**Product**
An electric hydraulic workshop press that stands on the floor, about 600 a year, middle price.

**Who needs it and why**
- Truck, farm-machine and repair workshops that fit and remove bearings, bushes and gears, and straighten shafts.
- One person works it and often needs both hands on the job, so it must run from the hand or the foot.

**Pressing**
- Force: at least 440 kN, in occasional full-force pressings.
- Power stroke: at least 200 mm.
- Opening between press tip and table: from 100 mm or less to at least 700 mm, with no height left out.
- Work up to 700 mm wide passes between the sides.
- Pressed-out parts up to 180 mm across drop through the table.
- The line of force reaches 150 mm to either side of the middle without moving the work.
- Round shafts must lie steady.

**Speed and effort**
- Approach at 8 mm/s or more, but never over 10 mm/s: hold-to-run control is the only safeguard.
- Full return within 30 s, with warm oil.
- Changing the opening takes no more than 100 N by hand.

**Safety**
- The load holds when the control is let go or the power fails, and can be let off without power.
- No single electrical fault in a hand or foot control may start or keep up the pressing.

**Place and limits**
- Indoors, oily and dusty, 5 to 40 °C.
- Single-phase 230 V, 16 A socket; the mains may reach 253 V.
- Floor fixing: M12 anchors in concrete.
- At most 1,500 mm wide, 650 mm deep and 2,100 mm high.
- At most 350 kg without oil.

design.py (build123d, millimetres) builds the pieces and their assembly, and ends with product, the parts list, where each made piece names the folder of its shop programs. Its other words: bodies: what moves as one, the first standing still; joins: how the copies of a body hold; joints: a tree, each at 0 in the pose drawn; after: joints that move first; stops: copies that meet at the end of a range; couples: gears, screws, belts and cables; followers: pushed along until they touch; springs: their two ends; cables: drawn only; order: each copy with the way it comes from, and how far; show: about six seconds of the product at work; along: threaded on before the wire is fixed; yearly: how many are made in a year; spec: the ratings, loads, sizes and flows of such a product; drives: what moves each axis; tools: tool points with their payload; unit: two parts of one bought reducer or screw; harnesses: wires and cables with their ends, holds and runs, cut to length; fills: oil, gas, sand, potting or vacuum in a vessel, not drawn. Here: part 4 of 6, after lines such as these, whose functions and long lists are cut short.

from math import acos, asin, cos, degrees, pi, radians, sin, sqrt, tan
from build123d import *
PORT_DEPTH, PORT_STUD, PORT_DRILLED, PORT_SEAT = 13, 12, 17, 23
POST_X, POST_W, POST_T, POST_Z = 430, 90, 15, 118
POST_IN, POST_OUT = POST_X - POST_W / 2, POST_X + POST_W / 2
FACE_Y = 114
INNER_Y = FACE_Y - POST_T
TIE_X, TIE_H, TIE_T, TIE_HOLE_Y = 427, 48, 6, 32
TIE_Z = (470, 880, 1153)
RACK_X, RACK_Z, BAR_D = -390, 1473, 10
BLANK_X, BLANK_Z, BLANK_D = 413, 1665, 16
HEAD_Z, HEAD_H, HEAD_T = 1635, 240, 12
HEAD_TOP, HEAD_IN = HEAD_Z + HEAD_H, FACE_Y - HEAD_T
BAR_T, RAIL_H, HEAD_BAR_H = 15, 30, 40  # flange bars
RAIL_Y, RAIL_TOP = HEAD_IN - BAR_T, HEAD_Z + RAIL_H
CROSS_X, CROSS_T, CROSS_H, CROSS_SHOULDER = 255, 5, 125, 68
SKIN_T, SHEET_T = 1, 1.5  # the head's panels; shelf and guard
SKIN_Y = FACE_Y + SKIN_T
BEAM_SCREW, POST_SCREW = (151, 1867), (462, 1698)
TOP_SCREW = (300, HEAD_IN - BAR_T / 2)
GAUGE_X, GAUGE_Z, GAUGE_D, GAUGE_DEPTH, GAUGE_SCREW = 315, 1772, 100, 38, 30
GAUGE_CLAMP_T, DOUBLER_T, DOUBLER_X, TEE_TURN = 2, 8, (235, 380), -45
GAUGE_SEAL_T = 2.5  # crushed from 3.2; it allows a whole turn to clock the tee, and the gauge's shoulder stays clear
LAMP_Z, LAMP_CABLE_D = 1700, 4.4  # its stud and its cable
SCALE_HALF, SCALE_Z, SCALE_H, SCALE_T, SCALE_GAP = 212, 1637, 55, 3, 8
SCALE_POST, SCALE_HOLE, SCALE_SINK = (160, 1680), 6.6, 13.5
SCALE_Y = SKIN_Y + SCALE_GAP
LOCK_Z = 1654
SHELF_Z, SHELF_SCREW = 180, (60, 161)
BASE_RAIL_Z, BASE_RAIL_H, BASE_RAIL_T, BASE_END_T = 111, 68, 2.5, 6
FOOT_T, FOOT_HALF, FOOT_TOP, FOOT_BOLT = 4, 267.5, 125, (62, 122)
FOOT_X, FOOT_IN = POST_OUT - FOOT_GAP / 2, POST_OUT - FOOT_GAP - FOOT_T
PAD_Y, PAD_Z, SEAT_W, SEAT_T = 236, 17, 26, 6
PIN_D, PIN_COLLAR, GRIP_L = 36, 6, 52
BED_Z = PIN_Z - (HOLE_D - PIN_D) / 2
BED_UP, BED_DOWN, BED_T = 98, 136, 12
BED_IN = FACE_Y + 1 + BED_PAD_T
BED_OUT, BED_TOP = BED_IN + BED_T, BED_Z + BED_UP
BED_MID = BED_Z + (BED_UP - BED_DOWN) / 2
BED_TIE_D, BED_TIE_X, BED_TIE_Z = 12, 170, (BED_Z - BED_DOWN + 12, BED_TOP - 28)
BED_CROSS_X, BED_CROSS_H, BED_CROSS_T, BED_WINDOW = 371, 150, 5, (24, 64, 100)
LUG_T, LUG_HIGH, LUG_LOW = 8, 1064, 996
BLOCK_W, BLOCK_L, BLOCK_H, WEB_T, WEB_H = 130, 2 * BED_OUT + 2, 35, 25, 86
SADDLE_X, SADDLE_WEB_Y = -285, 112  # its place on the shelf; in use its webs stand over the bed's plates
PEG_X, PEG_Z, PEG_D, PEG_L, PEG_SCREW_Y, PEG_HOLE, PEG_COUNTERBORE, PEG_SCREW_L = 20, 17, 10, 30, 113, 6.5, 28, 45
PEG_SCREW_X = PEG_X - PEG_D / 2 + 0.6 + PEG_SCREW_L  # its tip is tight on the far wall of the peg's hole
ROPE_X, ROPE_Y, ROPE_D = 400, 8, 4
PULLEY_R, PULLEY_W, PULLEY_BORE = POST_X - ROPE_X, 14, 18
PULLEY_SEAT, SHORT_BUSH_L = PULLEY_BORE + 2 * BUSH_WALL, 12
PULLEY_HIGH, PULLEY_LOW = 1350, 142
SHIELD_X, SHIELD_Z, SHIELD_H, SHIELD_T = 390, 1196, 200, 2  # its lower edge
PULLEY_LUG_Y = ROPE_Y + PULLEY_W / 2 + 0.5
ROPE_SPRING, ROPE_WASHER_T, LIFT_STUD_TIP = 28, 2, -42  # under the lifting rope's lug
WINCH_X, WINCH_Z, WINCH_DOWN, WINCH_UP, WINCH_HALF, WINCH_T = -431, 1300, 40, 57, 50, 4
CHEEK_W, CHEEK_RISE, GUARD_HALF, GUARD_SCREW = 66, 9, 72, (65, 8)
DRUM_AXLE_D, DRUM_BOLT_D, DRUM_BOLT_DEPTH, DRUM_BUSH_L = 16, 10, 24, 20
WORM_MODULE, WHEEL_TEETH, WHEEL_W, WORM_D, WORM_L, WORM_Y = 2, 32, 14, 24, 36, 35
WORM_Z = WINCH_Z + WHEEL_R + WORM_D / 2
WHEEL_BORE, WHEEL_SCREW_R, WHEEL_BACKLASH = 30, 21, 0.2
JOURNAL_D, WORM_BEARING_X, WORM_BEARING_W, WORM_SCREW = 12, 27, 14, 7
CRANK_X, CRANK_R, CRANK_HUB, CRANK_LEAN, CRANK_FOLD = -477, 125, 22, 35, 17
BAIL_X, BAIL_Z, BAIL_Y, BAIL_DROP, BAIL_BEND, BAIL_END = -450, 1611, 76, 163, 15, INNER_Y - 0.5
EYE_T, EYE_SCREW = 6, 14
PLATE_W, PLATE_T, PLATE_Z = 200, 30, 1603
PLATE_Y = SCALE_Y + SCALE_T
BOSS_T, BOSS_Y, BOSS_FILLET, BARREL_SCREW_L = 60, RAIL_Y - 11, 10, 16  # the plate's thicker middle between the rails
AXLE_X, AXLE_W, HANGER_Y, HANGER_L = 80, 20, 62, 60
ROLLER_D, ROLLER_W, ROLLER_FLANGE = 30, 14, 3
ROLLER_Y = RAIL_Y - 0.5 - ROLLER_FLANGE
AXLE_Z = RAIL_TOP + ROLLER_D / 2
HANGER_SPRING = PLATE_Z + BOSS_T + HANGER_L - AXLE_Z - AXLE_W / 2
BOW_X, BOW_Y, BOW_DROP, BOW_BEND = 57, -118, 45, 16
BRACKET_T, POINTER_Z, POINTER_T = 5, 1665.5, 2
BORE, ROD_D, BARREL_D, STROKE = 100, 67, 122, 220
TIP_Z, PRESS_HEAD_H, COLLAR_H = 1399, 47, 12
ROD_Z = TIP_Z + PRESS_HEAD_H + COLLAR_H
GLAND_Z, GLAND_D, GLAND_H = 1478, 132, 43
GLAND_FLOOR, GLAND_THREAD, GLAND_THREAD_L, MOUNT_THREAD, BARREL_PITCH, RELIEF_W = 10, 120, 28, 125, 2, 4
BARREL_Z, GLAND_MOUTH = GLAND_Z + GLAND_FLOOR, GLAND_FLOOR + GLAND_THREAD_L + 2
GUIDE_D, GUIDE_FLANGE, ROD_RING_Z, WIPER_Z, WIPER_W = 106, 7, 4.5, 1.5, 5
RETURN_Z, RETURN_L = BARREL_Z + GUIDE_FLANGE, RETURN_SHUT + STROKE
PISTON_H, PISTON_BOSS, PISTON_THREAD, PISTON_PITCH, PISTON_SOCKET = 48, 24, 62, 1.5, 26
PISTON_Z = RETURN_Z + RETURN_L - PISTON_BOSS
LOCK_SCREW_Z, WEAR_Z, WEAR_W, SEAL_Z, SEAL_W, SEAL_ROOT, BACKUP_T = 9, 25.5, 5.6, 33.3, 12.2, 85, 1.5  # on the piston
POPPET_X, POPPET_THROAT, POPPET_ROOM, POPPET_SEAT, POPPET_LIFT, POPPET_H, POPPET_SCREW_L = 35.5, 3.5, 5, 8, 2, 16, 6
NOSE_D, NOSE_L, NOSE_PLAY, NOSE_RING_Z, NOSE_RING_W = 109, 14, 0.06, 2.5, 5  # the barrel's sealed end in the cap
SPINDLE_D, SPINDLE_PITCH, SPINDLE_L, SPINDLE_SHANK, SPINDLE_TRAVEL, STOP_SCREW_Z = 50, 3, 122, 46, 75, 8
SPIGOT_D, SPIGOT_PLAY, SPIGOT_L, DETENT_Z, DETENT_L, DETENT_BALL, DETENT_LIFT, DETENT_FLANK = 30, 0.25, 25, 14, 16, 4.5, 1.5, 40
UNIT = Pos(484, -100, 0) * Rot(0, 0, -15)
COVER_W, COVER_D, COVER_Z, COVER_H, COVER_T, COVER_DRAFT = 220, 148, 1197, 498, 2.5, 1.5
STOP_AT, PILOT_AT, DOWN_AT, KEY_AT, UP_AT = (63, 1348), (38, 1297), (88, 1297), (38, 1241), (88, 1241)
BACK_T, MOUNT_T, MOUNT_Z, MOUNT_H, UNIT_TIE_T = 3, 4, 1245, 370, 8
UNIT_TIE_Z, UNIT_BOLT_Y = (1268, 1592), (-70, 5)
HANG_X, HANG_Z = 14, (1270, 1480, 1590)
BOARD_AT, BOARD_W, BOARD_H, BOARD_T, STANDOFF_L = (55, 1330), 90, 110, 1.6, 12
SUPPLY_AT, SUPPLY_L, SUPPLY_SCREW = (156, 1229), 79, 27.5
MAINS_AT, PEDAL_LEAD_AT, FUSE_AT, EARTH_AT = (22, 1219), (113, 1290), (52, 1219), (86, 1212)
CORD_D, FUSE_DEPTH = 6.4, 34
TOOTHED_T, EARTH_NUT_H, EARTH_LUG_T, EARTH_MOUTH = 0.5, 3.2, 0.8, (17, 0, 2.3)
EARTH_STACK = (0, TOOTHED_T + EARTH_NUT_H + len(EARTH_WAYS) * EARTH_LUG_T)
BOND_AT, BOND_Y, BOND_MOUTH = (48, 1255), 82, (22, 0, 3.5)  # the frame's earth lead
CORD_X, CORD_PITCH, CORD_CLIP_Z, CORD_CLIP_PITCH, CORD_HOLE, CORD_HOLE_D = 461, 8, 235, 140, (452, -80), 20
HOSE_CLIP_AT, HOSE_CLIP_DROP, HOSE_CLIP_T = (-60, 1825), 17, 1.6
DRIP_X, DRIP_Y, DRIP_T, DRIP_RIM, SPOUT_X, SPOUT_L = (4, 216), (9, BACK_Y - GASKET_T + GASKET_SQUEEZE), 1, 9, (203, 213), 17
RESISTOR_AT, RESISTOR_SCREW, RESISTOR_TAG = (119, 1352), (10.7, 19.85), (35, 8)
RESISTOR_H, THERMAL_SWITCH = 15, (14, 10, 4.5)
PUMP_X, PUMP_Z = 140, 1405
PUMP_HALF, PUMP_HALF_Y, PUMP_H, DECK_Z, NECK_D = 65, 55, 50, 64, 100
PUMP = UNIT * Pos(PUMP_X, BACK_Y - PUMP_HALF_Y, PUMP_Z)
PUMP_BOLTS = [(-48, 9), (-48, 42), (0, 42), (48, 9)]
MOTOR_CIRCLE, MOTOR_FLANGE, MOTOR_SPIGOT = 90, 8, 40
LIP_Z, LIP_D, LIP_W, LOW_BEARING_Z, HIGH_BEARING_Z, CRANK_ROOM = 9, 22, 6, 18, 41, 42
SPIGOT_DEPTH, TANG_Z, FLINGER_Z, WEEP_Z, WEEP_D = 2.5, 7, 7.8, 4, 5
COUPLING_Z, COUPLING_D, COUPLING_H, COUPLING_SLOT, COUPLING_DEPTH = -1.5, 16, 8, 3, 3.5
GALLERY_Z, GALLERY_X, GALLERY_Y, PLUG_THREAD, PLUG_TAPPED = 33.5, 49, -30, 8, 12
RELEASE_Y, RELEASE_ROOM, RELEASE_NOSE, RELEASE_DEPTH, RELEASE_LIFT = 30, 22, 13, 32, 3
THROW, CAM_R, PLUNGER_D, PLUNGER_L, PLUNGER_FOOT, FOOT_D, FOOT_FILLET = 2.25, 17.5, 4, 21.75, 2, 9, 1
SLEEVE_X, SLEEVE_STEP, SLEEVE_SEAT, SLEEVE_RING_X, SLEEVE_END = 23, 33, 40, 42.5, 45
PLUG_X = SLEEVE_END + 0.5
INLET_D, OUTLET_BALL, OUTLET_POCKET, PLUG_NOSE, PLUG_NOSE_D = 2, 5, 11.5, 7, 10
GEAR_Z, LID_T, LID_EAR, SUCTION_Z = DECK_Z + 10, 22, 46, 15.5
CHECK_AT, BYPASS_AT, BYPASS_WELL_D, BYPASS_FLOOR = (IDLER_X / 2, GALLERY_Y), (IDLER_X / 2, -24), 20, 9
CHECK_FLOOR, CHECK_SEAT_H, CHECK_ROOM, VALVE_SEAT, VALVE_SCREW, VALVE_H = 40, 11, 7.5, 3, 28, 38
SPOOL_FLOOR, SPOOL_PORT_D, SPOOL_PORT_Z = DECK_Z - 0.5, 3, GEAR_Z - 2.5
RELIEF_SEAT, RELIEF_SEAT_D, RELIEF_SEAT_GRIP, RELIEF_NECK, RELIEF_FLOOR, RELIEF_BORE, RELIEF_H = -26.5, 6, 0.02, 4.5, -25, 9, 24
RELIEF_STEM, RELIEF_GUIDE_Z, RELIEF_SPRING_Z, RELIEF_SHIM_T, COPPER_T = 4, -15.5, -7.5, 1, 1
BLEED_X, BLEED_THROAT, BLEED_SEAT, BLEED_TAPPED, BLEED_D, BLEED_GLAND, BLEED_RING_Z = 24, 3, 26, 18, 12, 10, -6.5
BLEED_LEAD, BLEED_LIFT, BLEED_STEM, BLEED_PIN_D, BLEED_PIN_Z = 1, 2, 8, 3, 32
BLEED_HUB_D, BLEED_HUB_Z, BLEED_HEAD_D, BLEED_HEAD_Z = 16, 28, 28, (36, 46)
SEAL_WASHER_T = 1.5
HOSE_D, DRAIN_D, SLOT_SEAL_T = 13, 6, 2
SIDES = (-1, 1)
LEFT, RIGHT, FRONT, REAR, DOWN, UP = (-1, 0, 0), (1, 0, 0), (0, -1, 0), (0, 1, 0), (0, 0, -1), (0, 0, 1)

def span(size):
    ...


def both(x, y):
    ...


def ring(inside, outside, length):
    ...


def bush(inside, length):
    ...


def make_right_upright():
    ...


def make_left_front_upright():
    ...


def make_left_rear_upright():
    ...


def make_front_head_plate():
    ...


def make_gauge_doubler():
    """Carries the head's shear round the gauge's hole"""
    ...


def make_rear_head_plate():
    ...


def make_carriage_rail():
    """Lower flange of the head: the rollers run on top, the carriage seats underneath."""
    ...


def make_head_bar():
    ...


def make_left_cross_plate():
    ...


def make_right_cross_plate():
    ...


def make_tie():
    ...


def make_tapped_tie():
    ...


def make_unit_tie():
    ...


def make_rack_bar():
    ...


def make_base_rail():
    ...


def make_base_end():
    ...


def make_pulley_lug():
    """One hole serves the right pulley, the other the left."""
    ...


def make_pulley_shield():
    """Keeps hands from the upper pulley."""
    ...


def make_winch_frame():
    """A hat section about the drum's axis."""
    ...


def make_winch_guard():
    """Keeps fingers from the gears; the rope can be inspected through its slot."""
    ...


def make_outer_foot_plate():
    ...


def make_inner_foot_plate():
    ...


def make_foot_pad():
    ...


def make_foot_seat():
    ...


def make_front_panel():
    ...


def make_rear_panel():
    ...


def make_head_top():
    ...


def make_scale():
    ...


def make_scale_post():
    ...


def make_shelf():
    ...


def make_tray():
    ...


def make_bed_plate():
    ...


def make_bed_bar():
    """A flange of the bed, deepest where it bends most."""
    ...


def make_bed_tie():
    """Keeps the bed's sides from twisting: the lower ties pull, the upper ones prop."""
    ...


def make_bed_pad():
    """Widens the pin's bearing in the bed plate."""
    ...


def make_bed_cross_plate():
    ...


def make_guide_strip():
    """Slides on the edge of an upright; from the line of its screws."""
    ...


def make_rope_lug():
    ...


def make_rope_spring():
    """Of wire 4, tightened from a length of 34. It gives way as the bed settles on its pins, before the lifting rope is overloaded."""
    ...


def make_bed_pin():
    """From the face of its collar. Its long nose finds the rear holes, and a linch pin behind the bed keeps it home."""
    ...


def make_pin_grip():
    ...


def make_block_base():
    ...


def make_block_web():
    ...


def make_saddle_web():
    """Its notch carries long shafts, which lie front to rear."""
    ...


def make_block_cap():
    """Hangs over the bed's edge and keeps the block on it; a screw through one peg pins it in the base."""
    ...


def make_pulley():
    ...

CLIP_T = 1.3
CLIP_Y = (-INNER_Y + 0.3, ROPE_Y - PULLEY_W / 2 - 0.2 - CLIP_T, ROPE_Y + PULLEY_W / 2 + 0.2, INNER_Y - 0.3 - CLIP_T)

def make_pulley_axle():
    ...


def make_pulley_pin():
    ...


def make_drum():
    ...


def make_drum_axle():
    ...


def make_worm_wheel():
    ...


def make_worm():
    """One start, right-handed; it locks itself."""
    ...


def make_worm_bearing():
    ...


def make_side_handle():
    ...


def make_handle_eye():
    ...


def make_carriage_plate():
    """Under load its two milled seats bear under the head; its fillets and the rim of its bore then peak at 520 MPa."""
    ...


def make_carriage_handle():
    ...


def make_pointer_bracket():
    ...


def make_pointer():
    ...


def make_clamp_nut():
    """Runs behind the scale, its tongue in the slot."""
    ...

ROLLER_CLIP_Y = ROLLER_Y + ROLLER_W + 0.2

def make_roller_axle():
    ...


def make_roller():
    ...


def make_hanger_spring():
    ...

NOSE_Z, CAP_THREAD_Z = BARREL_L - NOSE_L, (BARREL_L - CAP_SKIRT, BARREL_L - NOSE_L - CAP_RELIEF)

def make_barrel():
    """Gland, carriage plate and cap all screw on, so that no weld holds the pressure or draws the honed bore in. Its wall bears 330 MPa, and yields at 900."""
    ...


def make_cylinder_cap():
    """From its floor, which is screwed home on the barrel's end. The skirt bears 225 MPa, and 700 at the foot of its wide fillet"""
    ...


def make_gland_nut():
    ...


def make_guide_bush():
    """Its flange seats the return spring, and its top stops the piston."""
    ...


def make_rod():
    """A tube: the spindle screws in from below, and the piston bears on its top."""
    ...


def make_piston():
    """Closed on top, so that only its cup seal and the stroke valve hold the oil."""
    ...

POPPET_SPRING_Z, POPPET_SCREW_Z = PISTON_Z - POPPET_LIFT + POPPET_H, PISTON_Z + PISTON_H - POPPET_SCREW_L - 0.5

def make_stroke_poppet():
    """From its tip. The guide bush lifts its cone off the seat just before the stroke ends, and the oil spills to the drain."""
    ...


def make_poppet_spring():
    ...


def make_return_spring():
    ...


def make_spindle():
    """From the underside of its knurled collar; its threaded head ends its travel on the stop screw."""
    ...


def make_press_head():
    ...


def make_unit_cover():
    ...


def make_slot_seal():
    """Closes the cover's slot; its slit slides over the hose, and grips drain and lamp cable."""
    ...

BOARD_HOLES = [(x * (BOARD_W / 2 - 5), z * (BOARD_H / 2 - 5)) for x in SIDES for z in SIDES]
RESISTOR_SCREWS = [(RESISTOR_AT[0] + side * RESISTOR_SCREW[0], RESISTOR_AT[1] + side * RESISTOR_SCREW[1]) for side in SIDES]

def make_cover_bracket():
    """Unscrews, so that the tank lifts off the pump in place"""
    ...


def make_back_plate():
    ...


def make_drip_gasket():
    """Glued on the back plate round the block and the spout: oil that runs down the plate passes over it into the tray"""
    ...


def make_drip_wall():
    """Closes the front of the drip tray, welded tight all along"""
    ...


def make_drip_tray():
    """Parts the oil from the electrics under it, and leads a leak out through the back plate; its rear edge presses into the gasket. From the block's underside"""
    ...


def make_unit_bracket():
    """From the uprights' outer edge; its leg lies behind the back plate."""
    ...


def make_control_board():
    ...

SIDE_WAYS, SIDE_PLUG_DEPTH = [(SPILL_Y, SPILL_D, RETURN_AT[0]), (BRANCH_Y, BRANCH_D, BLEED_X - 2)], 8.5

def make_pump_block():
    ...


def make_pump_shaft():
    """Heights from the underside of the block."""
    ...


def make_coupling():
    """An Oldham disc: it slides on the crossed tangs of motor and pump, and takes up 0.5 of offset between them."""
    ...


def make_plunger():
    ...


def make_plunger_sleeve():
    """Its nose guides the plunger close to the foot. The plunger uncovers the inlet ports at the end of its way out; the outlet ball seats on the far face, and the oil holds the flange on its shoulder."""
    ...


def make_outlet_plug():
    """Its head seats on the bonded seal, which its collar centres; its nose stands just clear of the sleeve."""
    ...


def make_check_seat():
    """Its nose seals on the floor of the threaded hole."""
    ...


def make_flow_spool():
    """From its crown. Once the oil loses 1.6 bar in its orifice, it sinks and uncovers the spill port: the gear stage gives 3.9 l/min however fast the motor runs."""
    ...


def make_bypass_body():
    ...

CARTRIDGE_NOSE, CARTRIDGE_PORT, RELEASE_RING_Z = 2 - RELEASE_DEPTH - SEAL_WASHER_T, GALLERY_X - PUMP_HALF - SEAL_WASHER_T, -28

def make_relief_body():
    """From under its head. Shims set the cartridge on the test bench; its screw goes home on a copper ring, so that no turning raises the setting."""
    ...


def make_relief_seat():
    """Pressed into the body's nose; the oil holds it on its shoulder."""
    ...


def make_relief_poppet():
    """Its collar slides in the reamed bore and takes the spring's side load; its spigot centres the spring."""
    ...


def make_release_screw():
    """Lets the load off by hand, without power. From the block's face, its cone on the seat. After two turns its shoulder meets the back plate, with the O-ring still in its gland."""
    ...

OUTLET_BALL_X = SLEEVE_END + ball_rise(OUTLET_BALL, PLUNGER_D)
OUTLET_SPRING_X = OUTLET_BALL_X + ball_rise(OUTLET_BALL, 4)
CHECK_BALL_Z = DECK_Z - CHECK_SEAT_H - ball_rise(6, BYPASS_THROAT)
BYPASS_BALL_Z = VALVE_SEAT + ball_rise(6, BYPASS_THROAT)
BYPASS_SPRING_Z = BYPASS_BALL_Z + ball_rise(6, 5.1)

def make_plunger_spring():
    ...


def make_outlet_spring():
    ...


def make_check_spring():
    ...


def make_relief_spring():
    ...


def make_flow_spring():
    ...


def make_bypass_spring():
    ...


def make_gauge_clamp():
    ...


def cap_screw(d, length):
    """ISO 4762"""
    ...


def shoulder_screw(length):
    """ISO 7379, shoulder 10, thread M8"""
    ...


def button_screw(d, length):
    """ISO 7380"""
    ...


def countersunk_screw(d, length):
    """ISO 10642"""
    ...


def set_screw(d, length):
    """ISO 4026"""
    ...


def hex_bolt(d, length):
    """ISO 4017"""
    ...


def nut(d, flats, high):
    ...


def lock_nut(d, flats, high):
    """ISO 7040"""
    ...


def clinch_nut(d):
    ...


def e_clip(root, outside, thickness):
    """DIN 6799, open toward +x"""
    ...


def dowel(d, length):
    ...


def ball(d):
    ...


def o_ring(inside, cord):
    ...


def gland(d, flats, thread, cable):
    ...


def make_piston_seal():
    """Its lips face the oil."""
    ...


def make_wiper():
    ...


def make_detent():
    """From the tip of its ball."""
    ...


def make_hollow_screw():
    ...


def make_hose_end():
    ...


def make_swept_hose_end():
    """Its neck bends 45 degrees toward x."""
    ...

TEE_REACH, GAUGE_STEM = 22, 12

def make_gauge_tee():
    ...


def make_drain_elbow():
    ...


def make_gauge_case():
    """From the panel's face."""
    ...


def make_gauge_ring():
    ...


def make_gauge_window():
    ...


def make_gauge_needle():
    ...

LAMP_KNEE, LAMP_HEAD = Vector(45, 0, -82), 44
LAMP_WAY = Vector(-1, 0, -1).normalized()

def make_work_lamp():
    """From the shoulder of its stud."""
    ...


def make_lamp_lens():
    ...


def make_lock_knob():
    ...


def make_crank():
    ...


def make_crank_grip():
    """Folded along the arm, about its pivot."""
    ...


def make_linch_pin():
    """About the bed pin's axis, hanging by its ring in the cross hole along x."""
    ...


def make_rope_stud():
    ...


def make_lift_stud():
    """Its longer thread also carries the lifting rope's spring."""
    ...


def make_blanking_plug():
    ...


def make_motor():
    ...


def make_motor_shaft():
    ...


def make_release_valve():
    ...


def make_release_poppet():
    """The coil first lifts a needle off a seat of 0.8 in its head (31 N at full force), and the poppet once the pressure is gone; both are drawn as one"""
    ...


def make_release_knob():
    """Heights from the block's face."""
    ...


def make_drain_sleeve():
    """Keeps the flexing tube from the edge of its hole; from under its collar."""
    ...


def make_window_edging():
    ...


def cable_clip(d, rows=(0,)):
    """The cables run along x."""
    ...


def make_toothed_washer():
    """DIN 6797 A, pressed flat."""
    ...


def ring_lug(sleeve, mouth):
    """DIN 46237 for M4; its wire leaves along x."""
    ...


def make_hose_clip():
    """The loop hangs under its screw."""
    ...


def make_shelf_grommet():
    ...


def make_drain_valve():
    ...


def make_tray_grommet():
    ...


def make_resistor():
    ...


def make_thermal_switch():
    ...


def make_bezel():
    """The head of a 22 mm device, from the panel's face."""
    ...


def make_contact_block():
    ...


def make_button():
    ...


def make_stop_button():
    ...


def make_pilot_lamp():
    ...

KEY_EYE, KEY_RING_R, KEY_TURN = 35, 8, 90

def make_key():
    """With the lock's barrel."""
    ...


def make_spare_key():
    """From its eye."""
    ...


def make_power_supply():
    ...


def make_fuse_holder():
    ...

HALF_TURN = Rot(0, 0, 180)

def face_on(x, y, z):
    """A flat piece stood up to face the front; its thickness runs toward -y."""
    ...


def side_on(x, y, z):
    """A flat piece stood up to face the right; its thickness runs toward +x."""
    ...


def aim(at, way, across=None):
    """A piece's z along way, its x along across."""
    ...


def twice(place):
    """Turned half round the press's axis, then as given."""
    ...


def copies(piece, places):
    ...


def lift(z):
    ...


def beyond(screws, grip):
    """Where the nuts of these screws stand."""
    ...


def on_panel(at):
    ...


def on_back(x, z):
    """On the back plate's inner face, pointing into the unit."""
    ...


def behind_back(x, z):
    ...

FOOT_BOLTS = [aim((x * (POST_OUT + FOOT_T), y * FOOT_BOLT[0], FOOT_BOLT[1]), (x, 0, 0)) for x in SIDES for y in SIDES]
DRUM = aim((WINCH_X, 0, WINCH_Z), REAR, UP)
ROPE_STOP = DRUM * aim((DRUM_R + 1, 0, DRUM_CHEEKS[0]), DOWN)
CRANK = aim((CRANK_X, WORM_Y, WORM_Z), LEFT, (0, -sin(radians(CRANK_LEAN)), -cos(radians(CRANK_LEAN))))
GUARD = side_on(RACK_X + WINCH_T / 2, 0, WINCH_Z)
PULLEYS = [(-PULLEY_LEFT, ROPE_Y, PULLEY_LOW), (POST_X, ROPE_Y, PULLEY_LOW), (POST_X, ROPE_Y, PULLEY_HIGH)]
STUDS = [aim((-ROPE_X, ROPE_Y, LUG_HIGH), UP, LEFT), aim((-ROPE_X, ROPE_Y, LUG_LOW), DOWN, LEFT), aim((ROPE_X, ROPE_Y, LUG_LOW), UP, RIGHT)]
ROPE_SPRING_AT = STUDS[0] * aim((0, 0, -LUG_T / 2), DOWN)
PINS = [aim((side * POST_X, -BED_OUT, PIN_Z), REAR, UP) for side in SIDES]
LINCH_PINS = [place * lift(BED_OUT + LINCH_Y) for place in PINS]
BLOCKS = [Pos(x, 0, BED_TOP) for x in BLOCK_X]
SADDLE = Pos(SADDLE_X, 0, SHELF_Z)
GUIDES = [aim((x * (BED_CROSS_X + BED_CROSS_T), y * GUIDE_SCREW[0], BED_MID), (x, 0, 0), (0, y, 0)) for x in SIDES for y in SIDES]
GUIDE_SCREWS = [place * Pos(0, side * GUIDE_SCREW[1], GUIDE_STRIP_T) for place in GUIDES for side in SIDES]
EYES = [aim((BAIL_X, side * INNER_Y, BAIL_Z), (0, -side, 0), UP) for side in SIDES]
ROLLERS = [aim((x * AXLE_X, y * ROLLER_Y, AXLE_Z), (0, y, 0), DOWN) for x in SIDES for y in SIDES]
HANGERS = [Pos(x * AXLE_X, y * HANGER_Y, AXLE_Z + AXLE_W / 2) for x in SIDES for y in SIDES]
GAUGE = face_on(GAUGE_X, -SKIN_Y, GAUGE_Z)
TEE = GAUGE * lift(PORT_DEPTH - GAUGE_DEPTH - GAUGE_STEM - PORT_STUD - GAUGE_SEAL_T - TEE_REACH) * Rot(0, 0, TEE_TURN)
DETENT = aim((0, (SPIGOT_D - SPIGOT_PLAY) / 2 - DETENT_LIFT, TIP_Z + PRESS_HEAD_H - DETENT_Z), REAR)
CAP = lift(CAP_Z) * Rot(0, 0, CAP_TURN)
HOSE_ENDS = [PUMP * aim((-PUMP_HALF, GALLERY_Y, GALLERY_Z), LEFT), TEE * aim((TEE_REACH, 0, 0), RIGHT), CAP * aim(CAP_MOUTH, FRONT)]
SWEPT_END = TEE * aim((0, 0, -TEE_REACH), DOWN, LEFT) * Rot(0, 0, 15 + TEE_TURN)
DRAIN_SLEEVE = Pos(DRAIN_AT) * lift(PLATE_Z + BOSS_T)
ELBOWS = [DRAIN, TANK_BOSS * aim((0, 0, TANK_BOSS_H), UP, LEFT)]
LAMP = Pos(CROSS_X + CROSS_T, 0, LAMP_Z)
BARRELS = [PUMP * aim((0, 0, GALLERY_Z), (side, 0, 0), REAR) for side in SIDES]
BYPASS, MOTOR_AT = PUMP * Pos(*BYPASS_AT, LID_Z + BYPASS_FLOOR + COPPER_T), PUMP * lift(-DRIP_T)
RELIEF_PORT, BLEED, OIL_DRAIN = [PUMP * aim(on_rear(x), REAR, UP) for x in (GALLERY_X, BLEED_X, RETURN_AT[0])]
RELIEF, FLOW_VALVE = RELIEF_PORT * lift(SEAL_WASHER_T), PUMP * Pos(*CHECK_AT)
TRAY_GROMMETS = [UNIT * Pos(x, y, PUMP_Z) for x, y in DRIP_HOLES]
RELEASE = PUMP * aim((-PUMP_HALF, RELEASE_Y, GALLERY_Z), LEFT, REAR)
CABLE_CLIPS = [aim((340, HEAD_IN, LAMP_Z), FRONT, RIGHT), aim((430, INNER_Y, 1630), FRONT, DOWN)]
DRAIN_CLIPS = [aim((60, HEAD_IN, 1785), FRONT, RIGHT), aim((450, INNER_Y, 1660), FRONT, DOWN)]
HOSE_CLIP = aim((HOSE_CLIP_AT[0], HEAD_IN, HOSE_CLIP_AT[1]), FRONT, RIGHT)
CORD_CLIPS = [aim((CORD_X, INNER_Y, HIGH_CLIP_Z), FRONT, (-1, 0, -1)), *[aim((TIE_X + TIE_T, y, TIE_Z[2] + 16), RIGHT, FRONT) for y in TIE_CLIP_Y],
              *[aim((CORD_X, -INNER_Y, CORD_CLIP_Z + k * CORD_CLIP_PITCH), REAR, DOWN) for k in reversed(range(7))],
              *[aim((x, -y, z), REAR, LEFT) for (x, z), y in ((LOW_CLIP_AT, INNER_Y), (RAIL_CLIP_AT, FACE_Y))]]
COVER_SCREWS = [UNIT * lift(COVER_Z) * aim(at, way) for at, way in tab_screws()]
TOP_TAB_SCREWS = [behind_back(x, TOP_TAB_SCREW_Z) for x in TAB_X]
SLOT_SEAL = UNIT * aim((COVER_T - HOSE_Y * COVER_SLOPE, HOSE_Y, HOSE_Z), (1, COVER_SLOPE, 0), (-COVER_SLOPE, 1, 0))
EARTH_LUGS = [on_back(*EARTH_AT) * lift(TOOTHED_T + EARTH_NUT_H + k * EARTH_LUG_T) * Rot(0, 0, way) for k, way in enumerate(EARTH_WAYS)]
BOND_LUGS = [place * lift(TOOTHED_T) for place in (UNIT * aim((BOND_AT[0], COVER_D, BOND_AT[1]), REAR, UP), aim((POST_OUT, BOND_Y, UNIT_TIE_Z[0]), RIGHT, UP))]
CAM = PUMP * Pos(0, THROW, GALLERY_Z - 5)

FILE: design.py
if __name__ == "__main__":
    assembly = Compound(children=[
        HALF_TURN * face_on(POST_X, FACE_Y, 0) * make_left_front_upright(),  # Left front upright-1
        HALF_TURN * face_on(POST_X, -INNER_Y, 0) * make_left_rear_upright(),  # Left rear upright-1
        *copies(make_right_upright(), [face_on(POST_X, y, 0) for y in (-INNER_Y, FACE_Y)]),  # Right upright
        face_on(0, -HEAD_IN, HEAD_Z) * make_front_head_plate(),  # Front head plate-1
        face_on(0, FACE_Y, HEAD_Z) * make_rear_head_plate(),  # Rear head plate-1
        *copies(make_carriage_rail(), twice(Pos(0, RAIL_Y + BAR_T / 2, HEAD_Z))),  # Carriage rail
        *copies(make_head_bar(), twice(Pos(0, TOP_SCREW[1], HEAD_TOP))),  # Head bar
        face_on(GAUGE_X, DOUBLER_T - HEAD_IN, GAUGE_Z) * make_gauge_doubler(),  # Gauge doubler-1
        HALF_TURN * side_on(CROSS_X, 0, HEAD_Z) * make_left_cross_plate(),  # Left cross plate-1
        side_on(CROSS_X, 0, HEAD_Z) * make_right_cross_plate(),  # Right cross plate-1
        *copies(make_tie(), twice(side_on(TIE_X, 0, TIE_Z[0]))),  # Tie
        *copies(make_tapped_tie(), [place for z in TIE_Z[1:] for place in twice(side_on(TIE_X, 0, z))]),  # Tapped tie
        *copies(make_unit_tie(), [side_on(POST_OUT - UNIT_TIE_T, 0, z) for z in UNIT_TIE_Z]),  # Unit tie
        aim((RACK_X, -INNER_Y, RACK_Z), REAR) * make_rack_bar(),  # Rack bar-1
        *copies(make_base_rail(), twice(face_on(0, FACE_Y + BASE_RAIL_T, BASE_RAIL_Z))),  # Base rail
        *copies(make_base_end(), twice(side_on(POST_OUT - BASE_END_T, 0, 0))),  # Base end

        *copies(make_pulley_lug(), [HALF_TURN * face_on(POST_X, -PULLEY_LUG_Y, PULLEY_LOW), face_on(POST_X, PULLEY_LUG_Y + LUG_T, PULLEY_LOW)]),  # Pulley lug
        side_on(SHIELD_X, 0, SHIELD_Z) * make_pulley_shield(),  # Pulley shield-1
        Pos(WINCH_X, 0, WINCH_Z) * make_winch_frame(),  # Winch frame-1
        *copies(make_blanking_plug(), [aim((BLANK_X, side * FACE_Y, BLANK_Z), (0, side, 0)) for side in SIDES]),  # Blanking plug
        *copies(hex_bolt(8, 10), [aim((TIE_X + TIE_T, side * TIE_HOLE_Y, TIE_Z[2]), RIGHT) for side in SIDES]),  # Transit bolt

        *copies(make_outer_foot_plate(), twice(side_on(POST_OUT, 0, 0))),  # Outer foot plate
        *copies(make_inner_foot_plate(), twice(side_on(FOOT_IN, 0, 0))),  # Inner foot plate
        *copies(make_foot_pad(), [Pos(x * FOOT_X, y * PAD_Y, PAD_Z) for x in SIDES for y in SIDES]),  # Foot pad
        *copies(make_foot_seat(), [Pos(x * FOOT_X, y * (FACE_Y - 1 - SEAT_W / 2), POST_Z) for x in SIDES for y in SIDES]),  # Foot seat
        *copies(hex_bolt(10, 25), FOOT_BOLTS),  # Foot bolt
        *copies(nut(10, 16, 8.4), beyond(FOOT_BOLTS, FOOT_T + BASE_END_T)),  # Foot nut
        lift(SHELF_Z) * make_shelf(),  # Shelf-1
        *copies(button_screw(6, 10), [aim((x * (POST_OUT + SHEET_T), y * SHELF_SCREW[0], SHELF_SCREW[1]), (x, 0, 0)) for x in SIDES for y in SIDES]),  # Shelf screw
        lift(SHELF_Z) * make_tray(),  # Tray-1

        face_on(0, -FACE_Y, HEAD_Z) * make_front_panel(),  # Front panel-1
        face_on(0, SKIN_Y, HEAD_Z) * make_rear_panel(),  # Rear panel-1
        lift(HEAD_TOP) * make_head_top(),  # Head top-1
        *copies(button_screw(5, 10), [aim((side * x, y * SKIN_Y, z), (0, y, 0)) for y in SIDES for x, z in (BEAM_SCREW, POST_SCREW) for side in SIDES]),  # Panel screw
        *copies(button_screw(5, 10), [Pos(x * TOP_SCREW[0], y * TOP_SCREW[1], HEAD_TOP + SKIN_T) for x in SIDES for y in SIDES]),  # Panel screw
        face_on(0, -SCALE_Y, SCALE_Z) * make_scale(),  # Scale-1
        *copies(make_scale_post(), [face_on(x, -SKIN_Y, z) for x, z in both(*SCALE_POST)]),  # Scale post
        *copies(countersunk_screw(6, 20), [aim((x, -HEAD_IN, z), REAR) for x, z in both(*SCALE_POST)]),  # Scale screw
        GAUGE * make_gauge_case(),  # Gauge case-1
        GAUGE * lift(1) * make_gauge_ring(),  # Gauge ring-1
        GAUGE * lift(-2) * make_gauge_window(),  # Gauge window-1
        GAUGE * lift(-6) * Rot(0, 0, 225) * make_gauge_needle(),  # Gauge needle-1
        GAUGE * aim((0, 0, -GAUGE_DEPTH), DOWN, REAR) * make_gauge_clamp(),  # Gauge clamp-1
        *copies(cap_screw(5, 8), [GAUGE * aim((0, side * GAUGE_SCREW, -GAUGE_DEPTH - GAUGE_CLAMP_T), DOWN) for side in SIDES]),  # Gauge screw
        TEE * make_gauge_tee(),  # Gauge tee-1
        TEE * lift(TEE_REACH - PORT_DEPTH) * ring(5.5, 11, GAUGE_SEAL_T),  # Gauge seal-1
        LAMP * make_work_lamp(),  # Work lamp-1
        LAMP * aim(LAMP_KNEE + LAMP_WAY * LAMP_HEAD, LAMP_WAY) * make_lamp_lens(),  # Lamp lens-1
        aim((CROSS_X, 0, LAMP_Z), LEFT) * nut(10, 16, 5),  # Lamp nut-1
        *copies(cable_clip(LAMP_CABLE_D), CABLE_CLIPS),  # Cable clip
        *copies(cable_clip(DRAIN_D), DRAIN_CLIPS),  # Drain clip
        HOSE_CLIP * make_hose_clip(),  # Hose clip-1
        HOSE_CLIP * lift(HOSE_CLIP_T) * button_screw(5, 12),  # Clip screw-1
        *copies(cable_clip(CORD_D, span(CORD_PITCH)), CORD_CLIPS),  # Cord clip
        Pos(*CORD_HOLE, SHELF_Z) * make_shelf_grommet(),  # Shelf grommet-1

        *copies(make_bed_plate(), twice(face_on(0, BED_OUT, BED_Z))),  # Bed plate
        *copies(make_bed_bar(), [face_on(0, side * (BED_IN - BAR_T / 2), z) * Rot(0, 0, turned) for side in SIDES for z, turned in ((BED_Z - BED_DOWN, 0), (BED_TOP, 180))]),  # Bed bar
        *copies(make_bed_tie(), [aim((side * BED_TIE_X, 0, z), REAR) for side in SIDES for z in BED_TIE_Z]),  # Bed tie
        *copies(make_bed_pad(), [aim((x * POST_X, y * BED_IN, BED_Z), (0, -y, 0)) for y in SIDES for x in SIDES]),  # Bed pad
        *copies(make_bed_cross_plate(), twice(side_on(BED_CROSS_X, 0, BED_MID))),  # Bed cross plate
        *copies(make_guide_strip(), GUIDES),  # Guide strip
        *copies(ring(6.4, 12, 1.6), GUIDE_SCREWS),  # Guide washer
        *copies(button_screw(6, 16), [place * lift(1.6) for place in GUIDE_SCREWS]),  # Guide screw
        *copies(make_rope_lug(), STUDS),  # Rope lug
        STUDS[0] * make_lift_stud(),  # Lift stud-1
        *copies(make_rope_stud(), STUDS[1:]),  # Rope stud
        ROPE_SPRING_AT * make_rope_spring(),  # Rope spring-1
        ROPE_SPRING_AT * lift(ROPE_SPRING) * ring(8.4, 24, ROPE_WASHER_T),  # Rope washer-1
        *copies(nut(8, 13, 6.8), [ROPE_SPRING_AT * lift(ROPE_SPRING + ROPE_WASHER_T), *[place * aim((0, 0, side * LUG_T / 2), (0, 0, side)) for place in STUDS for side in SIDES][1:]]),  # Stud nut
        *copies(make_bed_pin(), PINS),  # Bed pin
        *copies(make_pin_grip(), [place * aim((0, 0, -PIN_COLLAR), DOWN) for place in PINS]),  # Pin grip
        *copies(make_linch_pin(), LINCH_PINS),  # Linch pin
        *copies(make_block_base(), [*BLOCKS, SADDLE]),  # Block base
        *copies(make_saddle_web(), [SADDLE * face_on(0, side * SADDLE_WEB_Y + WEB_T / 2, BLOCK_H) for side in SIDES]),  # Saddle web
        *copies(make_block_web(), [place * side_on(-WEB_T / 2, 0, BLOCK_H) for place in BLOCKS]),  # Block web
        *copies(make_block_cap(), [place * end for place in (*BLOCKS, SADDLE) for end in reversed(twice(face_on(0, -BLOCK_L / 2, 0)))]),  # Block cap
        *copies(set_screw(6, PEG_SCREW_L), [place * aim((PEG_SCREW_X, side * PEG_SCREW_Y, PEG_Z), RIGHT) for place in (*BLOCKS, SADDLE) for side in SIDES]),  # Peg screw

        *copies(make_pulley(), [aim(at, REAR) for at in PULLEYS]),  # Pulley
        *copies(bush(PULLEY_BORE, SHORT_BUSH_L), [aim(at, REAR) * lift(-SHORT_BUSH_L / 2) for at in PULLEYS]),  # Pulley bush
        *copies(make_pulley_pin(), [aim((x, PULLEY_LUG_Y, z), REAR) for x, _, z in PULLEYS[:2]]),  # Pulley pin
        *copies(lock_nut(12, 18, 10.8), [aim((x, PULLEY_LUG_Y + LUG_T, z), REAR) for x, _, z in PULLEYS[:2]]),  # Pulley nut
        aim((POST_X, 0, PULLEY_HIGH), REAR) * make_pulley_axle(),  # Pulley axle-1
        *copies(e_clip(12, 23, CLIP_T), [aim((POST_X, y, PULLEY_HIGH), REAR, LEFT) for y in CLIP_Y]),  # Axle clip
        DRUM * make_drum(),  # Drum-1
        DRUM * make_drum_axle(),  # Drum axle-1
        ROPE_STOP * ring(ROPE_D, 10, 10),  # Rope stop-1
        *copies(bush(DRUM_AXLE_D, DRUM_BUSH_L), [DRUM * aim((0, 0, side * (WINCH_HALF - 0.3)), (0, 0, -side)) for side in SIDES]),  # Drum bush
        *copies(hex_bolt(10, 20), [DRUM * aim((0, 0, side * (WINCH_HALF + WINCH_T)), (0, 0, side)) for side in SIDES]),  # Drum bolt
        DRUM * lift(WORM_Y) * make_worm_wheel(),  # Worm wheel-1
        *copies(cap_screw(5, 25), [DRUM * lift(WORM_Y + WHEEL_W / 2) * place for place in PolarLocations(WHEEL_SCREW_R, 3)]),  # Wheel screw
        aim((WINCH_X, WORM_Y, WORM_Z), RIGHT, DOWN) * make_worm(),  # Worm-1
        *copies(make_worm_bearing(), [side_on(WINCH_X + side * WORM_BEARING_X, WORM_Y, WORM_Z) for side in SIDES]),  # Worm bearing
        *copies(cap_screw(5, 10), [aim((WINCH_X + x * WORM_BEARING_X, WINCH_HALF + WINCH_T, WORM_Z + z * WORM_SCREW), REAR) for x in SIDES for z in SIDES]),  # Bearing screw
        GUARD * make_winch_guard(),  # Winch guard-1
        *copies(button_screw(4, 6), [GUARD * Pos(y, z, SHEET_T) for y, z in both(*GUARD_SCREW)]),  # Guard screw
        CRANK * make_crank(),  # Crank-1
        CRANK * Pos(CRANK_R, 0, CRANK_FOLD) * make_crank_grip(),  # Crank grip-1
        CRANK * aim((0, -12, CRANK_HUB / 2), REAR) * dowel(4, 24),  # Crank pin-1
        Pos(BAIL_X, 0, BAIL_Z) * make_side_handle(),  # Side handle-1
        *copies(make_handle_eye(), EYES),  # Handle eye
        *copies(button_screw(5, 12), [place * Pos(0, side * EYE_SCREW, EYE_T) for place in EYES for side in SIDES]),  # Eye screw

        lift(PLATE_Z) * make_carriage_plate(),  # Carriage plate-1
        Pos(0, BOW_Y, PLATE_Z) * make_carriage_handle(),  # Carriage handle-1
        face_on(0, -PLATE_Y, LOCK_Z) * make_pointer_bracket(),  # Pointer bracket-1
        face_on(0, -PLATE_Y - BRACKET_T, POINTER_Z) * make_pointer(),  # Pointer-1
        face_on(0, -SCALE_Y, LOCK_Z) * make_clamp_nut(),  # Clamp nut-1
        face_on(0, -PLATE_Y - BRACKET_T, LOCK_Z) * make_lock_knob(),  # Lock knob-1
        aim((-MOUNT_THREAD / 2 - BARREL_SCREW_L, 0, PLATE_Z + BOSS_T / 2), LEFT) * set_screw(8, BARREL_SCREW_L),  # Barrel screw-1
        *copies(make_roller_axle(), [aim((side * AXLE_X, 0, AXLE_Z), REAR, UP) for side in SIDES]),  # Roller axle
        *copies(make_roller(), ROLLERS),  # Roller
        *copies(bush(JOURNAL_D, SHORT_BUSH_L), [place * lift((ROLLER_W - SHORT_BUSH_L) / 2) for place in ROLLERS]),  # Roller bush
        *copies(e_clip(9, 18.5, 1.1), [place * lift(ROLLER_CLIP_Y - ROLLER_Y) for place in ROLLERS]),  # Roller clip
        *copies(make_hanger_spring(), HANGERS),  # Hanger spring
        *copies(shoulder_screw(HANGER_L), [place * lift(HANGER_SPRING) for place in HANGERS]),  # Hanger screw

        lift(BARREL_Z) * make_barrel(),  # Barrel-1
        CAP * make_cylinder_cap(),  # Cylinder cap-1
        lift(BARREL_Z + NOSE_Z + NOSE_RING_Z) * ring(NOSE_D - 4, NOSE_D, BACKUP_T),  # Cap backup ring-1
        lift(BARREL_Z + NOSE_Z + NOSE_RING_Z + (NOSE_RING_W + BACKUP_T) / 2) * o_ring(NOSE_D - 4.5, 2.5),  # Cap O-ring-1
        lift(GLAND_Z) * make_gland_nut(),  # Gland nut-1
        lift(BARREL_Z) * make_guide_bush(),  # Guide bush-1
        lift(BARREL_Z + GUIDE_FLANGE / 2) * o_ring(GUIDE_D - 4, 2.5),  # Guide O-ring-1
        lift(BARREL_Z + ROD_RING_Z) * o_ring(ROD_D - 0.6, 2),  # Rod O-ring-1
        lift(GLAND_Z + WIPER_Z) * make_wiper(),  # Wiper-1
        lift(ROD_Z) * make_rod(),  # Rod-1
        lift(PISTON_Z) * make_piston(),  # Piston-1
        lift(PISTON_Z + WEAR_Z + 0.1) * ring(BORE - 3, BORE - 0.06, WEAR_W - 0.2),  # Wear strip-1
        *copies(ring(SEAL_ROOT, BORE - 0.06, BACKUP_T), [lift(PISTON_Z + SEAL_Z + k * BACKUP_T) for k in range(2)]),  # Backup ring
        lift(PISTON_Z + SEAL_Z + 2 * BACKUP_T) * make_piston_seal(),  # Piston seal-1
        aim((-PISTON_THREAD / 2 - 8, 0, PISTON_Z + LOCK_SCREW_Z), LEFT) * set_screw(6, 8),  # Piston screw-1
        Pos(POPPET_X, 0, PISTON_Z - POPPET_LIFT) * make_stroke_poppet(),  # Stroke poppet-1
        Pos(POPPET_X, 0, POPPET_SPRING_Z) * make_poppet_spring(),  # Poppet spring-1
        Pos(POPPET_X, 0, POPPET_SCREW_Z) * make_hollow_screw(),  # Poppet screw-1
        lift(RETURN_Z) * make_return_spring(),  # Return spring-1
        lift(ROD_Z - COLLAR_H) * make_spindle(),  # Spindle-1
        aim((0, SPINDLE_SHANK / 2 + 10.2, ROD_Z + STOP_SCREW_Z), REAR) * set_screw(6, 10),  # Stop screw-1
        lift(TIP_Z) * make_press_head(),  # Press head-1
        DETENT * make_detent(),  # Detent-1
        DETENT * lift(DETENT_BALL / 2) * ball(DETENT_BALL),  # Detent ball-1
        *copies(make_hose_end(), HOSE_ENDS),  # Hose end
        SWEPT_END * make_swept_hose_end(),  # Swept hose end-1
        *copies(make_drain_elbow(), ELBOWS),  # Drain elbow
        DRAIN_SLEEVE * make_drain_sleeve(),  # Drain sleeve-1

        Pos(POST_OUT, 0, MOUNT_Z) * make_unit_bracket(),  # Unit bracket-1
        Pos(POST_OUT, 0, MOUNT_Z) * make_window_edging(),  # Window edging-1
        *copies(hex_bolt(8, 12), [aim((POST_OUT + MOUNT_T, y, z), RIGHT) for z in UNIT_TIE_Z for y in UNIT_BOLT_Y]),  # Bracket bolt
        UNIT * lift(COVER_Z) * make_back_plate(),  # Back plate-1
        *copies(clinch_nut(6), [on_back(HANG_X, z) for z in HANG_Z]),  # Clinch nut
        *copies(cap_screw(6, 12), [behind_back(HANG_X, z) * lift(MOUNT_T) for z in HANG_Z]),  # Unit screw
        UNIT * lift(COVER_Z) * make_unit_cover(),  # Unit cover-1
        SLOT_SEAL * make_slot_seal(),  # Slot seal-1
        UNIT * lift(COVER_Z) * make_cover_bracket(),  # Cover bracket-1
        *copies(button_screw(4, 8), COVER_SCREWS + TOP_TAB_SCREWS),  # Cover screw
        *copies(clinch_nut(4), beyond(COVER_SCREWS, COVER_T + BACK_T) + beyond(TOP_TAB_SCREWS, 2 * BACK_T)),  # Cover nut
        on_panel(STOP_AT) * ring(22.3, 62, 1),  # Stop label-1
        on_panel(STOP_AT) * lift(1) * make_bezel(),  # Stop bezel-1
        on_panel(STOP_AT) * lift(1) * make_stop_button(),  # Stop button-1
        *copies(make_bezel(), [on_panel(DOWN_AT), on_panel(UP_AT)]),  # Button bezel
        on_panel(DOWN_AT) * make_button(),  # Down button-1
        on_panel(UP_AT) * make_button(),  # Up button-1
        on_panel(KEY_AT) * make_bezel(),  # Key switch-1
        on_panel(KEY_AT) * Rot(0, 0, -KEY_TURN / 2) * make_key(),  # Key-1
        on_panel(KEY_AT) * Pos(0, -KEY_RING_R - 0.2, KEY_EYE) * o_ring(2 * KEY_RING_R - 1.2, 1.2),  # Key ring-1
        on_panel(KEY_AT) * Pos(0, -2 * KEY_RING_R - 1.5, KEY_EYE) * make_spare_key(),  # Spare key-1
        *copies(make_contact_block(), [on_panel(at) * lift(-COVER_T) for at in (STOP_AT, UP_AT, KEY_AT)]),  # Contact block
        on_panel(DOWN_AT) * lift(-COVER_T) * make_contact_block(),  # Twin contact block-1
        on_panel(PILOT_AT) * make_pilot_lamp(),  # Pilot lamp-1
        on_panel(PILOT_AT) * lift(-COVER_T - 7) * nut(22, 27, 7),  # Pilot nut-1
        on_back(*BOARD_AT) * lift(STANDOFF_L - BACK_T) * make_control_board(),  # Control board-1
        *copies(ring(3, 4.2, STANDOFF_L), [on_back(*BOARD_AT) * Pos(x, z, -BACK_T) for x, z in BOARD_HOLES]),  # Standoff
        *copies(button_screw(3, 6), [on_back(*BOARD_AT) * Pos(x, z, STANDOFF_L - BACK_T + BOARD_T) for x, z in BOARD_HOLES]),  # Board screw
        on_back(*SUPPLY_AT) * make_power_supply(),  # Power supply-1
        *copies(button_screw(3, 6), [behind_back(*SUPPLY_AT) * Pos(side * SUPPLY_SCREW, 0, 0) for side in SIDES]),  # Supply screw
        on_back(*RESISTOR_AT) * make_resistor(),  # Brake resistor-1
        on_back(*RESISTOR_AT) * lift(RESISTOR_H) * make_thermal_switch(),  # Thermal switch-1
        *copies(button_screw(3, 6), [on_back(*at) * lift(2.5) for at in RESISTOR_SCREWS]),  # Resistor screw
        *copies(gland(16, 19, 8, CORD_D), [behind_back(*at) for at in (MAINS_AT, PEDAL_LEAD_AT)]),  # Cable gland
        *copies(nut(16, 20, 4), [on_back(*at) for at in (MAINS_AT, PEDAL_LEAD_AT)]),  # Gland lock nut
        behind_back(*FUSE_AT) * make_fuse_holder(),  # Fuse holder-1
        on_back(*FUSE_AT) * nut(12, 15, 3),  # Fuse nut-1
        behind_back(*EARTH_AT) * button_screw(4, 16),  # Earth stud-1
        *copies(make_toothed_washer(), [on_back(*EARTH_AT) * lift(z) for z in EARTH_STACK]),  # Toothed washer
        *copies(nut(4, 7, EARTH_NUT_H), [on_back(*EARTH_AT) * lift(z + TOOTHED_T) for z in EARTH_STACK]),  # Earth nut
        *copies(ring_lug(4.5, EARTH_MOUTH), EARTH_LUGS),  # Earth lug
        on_back(*BOND_AT) * clinch_nut(4),  # Bond nut-1
        *copies(make_toothed_washer(), [place * lift(-TOOTHED_T) for place in BOND_LUGS]),  # Toothed washer
        *copies(ring_lug(6.8, BOND_MOUTH), BOND_LUGS),  # Bond lug
        *copies(button_screw(4, 8), [place * lift(EARTH_LUG_T) for place in BOND_LUGS]),  # Bond screw

        PUMP * make_pump_block(),  # Pump block-1
        *copies(hex_bolt(8, 12), [behind_back(PUMP_X + x, PUMP_Z + z) for x, z in PUMP_BOLTS]),  # Pump bolt
        MOTOR_AT * make_motor(),  # Motor-1
        MOTOR_AT * make_motor_shaft(),  # Motor shaft-1
        PUMP * lift(COUPLING_Z) * make_coupling(),  # Coupling-1
        *copies(cap_screw(5, 16), [MOTOR_AT * place * aim((0, 0, -MOTOR_FLANGE), DOWN) for place in PolarLocations(MOTOR_CIRCLE / 2, 4, 45)]),  # Motor screw
        UNIT * lift(PUMP_Z) * make_drip_tray(),  # Drip tray-1
        UNIT * face_on(0, DRIP_Y[0], PUMP_Z) * make_drip_wall(),  # Drip wall-1
        on_back(0, PUMP_Z) * make_drip_gasket(),  # Drip gasket-1
        *copies(make_tray_grommet(), TRAY_GROMMETS),  # Tray grommet
        PUMP * make_pump_shaft(),  # Pump shaft-1
        PUMP * lift(LIP_Z) * ring(11.6, LIP_D + 0.2, LIP_W),  # Shaft seal-1
        PUMP * lift(FLINGER_Z) * ring(11.6, LIP_D - 3, 1),  # Flinger-1
        *copies(ring(12, 17.1, 8), [PUMP * lift(z) for z in (LOW_BEARING_Z, HIGH_BEARING_Z)]),  # Shaft bearing inner

        *copies(ring(17.6, 28, 8), [PUMP * lift(z) for z in (LOW_BEARING_Z, HIGH_BEARING_Z)]),  # Shaft bearing outer
        *copies(ring(12.1, 17, 1), [PUMP * lift(z) for z in (LOW_BEARING_Z + 8, HIGH_BEARING_Z - 1)]),  # Shim
        CAM * ring(17, 22.8, 10),  # Eccentric bearing inner-1
        CAM * ring(23.3, 2 * CAM_R, 10),  # Eccentric bearing outer-1
        *copies(make_plunger(), [place * lift(CAM_R) for place in BARRELS]),  # Plunger
        *copies(make_plunger_spring(), [place * lift(CAM_R + PLUNGER_FOOT) for place in BARRELS]),  # Plunger spring
        *copies(make_plunger_sleeve(), [place * lift(SLEEVE_X) for place in BARRELS]),  # Plunger sleeve
        *copies(ball(OUTLET_BALL), [place * lift(OUTLET_BALL_X) for place in BARRELS]),  # Outlet ball
        *copies(make_outlet_spring(), [place * lift(OUTLET_SPRING_X) for place in BARRELS]),  # Outlet spring
        *copies(make_outlet_plug(), [place * lift(PLUG_X) for place in BARRELS]),  # Outlet plug
        *copies(ring(16.7, 24, SEAL_WASHER_T), [*[place * lift(PUMP_HALF) for place in BARRELS], RELEASE, RELIEF_PORT]),  # Bonded seal
        RELEASE * lift(SEAL_WASHER_T) * make_release_valve(),  # Release valve-1
        RELEASE * lift(SEAL_WASHER_T) * make_release_poppet(),  # Release poppet-1
        *copies(o_ring(RELEASE_NOSE - 2.7, 1.5), [*[place * lift(SLEEVE_RING_X) for place in BARRELS], *[place * lift(SEAL_WASHER_T + RELEASE_RING_Z) for place in (RELEASE, RELIEF_PORT)]]),  # Valve O-ring
        BLEED * make_release_screw(),  # Release screw-1
        BLEED * lift(BLEED_RING_Z) * o_ring(BLEED_D - 2.7, 1.5),  # Screw O-ring-1
        BLEED * make_release_knob(),  # Release knob-1
        BLEED * aim((-BLEED_HUB_D / 2, 0, BLEED_PIN_Z), RIGHT) * ring(BLEED_PIN_D - 1.2, BLEED_PIN_D + 0.04, BLEED_HUB_D),  # Knob pin-1
        OIL_DRAIN * make_drain_valve(),  # Drain valve-1
        *copies(set_screw(PLUG_THREAD, 8), [PUMP * aim((side * GALLERY_X, -PUMP_HALF_Y, GALLERY_Z), FRONT) for side in SIDES]),  # Gallery plug
        *copies(set_screw(PLUG_THREAD, 8), [PUMP * aim((PUMP_HALF + 1.5, y, GALLERY_Z), RIGHT) for y, _, _ in SIDE_WAYS]),  # Gallery plug
        PUMP * Pos(*CHECK_AT, CHECK_FLOOR) * make_check_spring(),  # Check spring-1
        PUMP * Pos(*CHECK_AT, DECK_Z - CHECK_SEAT_H) * make_check_seat(),  # Check seat-1
        *copies(ball(6), [PUMP * Pos(*CHECK_AT, CHECK_BALL_Z), BYPASS * lift(BYPASS_BALL_Z)]),  # Valve ball
        FLOW_VALVE * lift(GEAR_Z) * make_flow_spool(),  # Flow spool-1
        FLOW_VALVE * lift(SPOOL_FLOOR) * make_flow_spring(),  # Flow spring-1
        RELIEF * make_relief_body(),  # Relief body-1
        RELIEF * make_relief_seat(),  # Relief seat-1
        RELIEF * make_relief_poppet(),  # Relief poppet-1
        RELIEF * lift(RELIEF_SPRING_Z) * make_relief_spring(),  # Relief spring-1
        BYPASS * make_bypass_body(),  # Bypass body-1
        BYPASS * lift(BYPASS_SPRING_Z) * make_bypass_spring(),  # Bypass spring-1
        *copies(ring(10.2, 13.5, COPPER_T), [BYPASS * lift(-COPPER_T), RELIEF * lift(RELIEF_H)]),  # Valve seal
        BYPASS * lift(VALVE_SCREW + 16) * set_screw(10, 16),  # Setting screw-1
        BYPASS * lift(VALVE_H) * nut(10, 16, 5),  # Setting nut-1
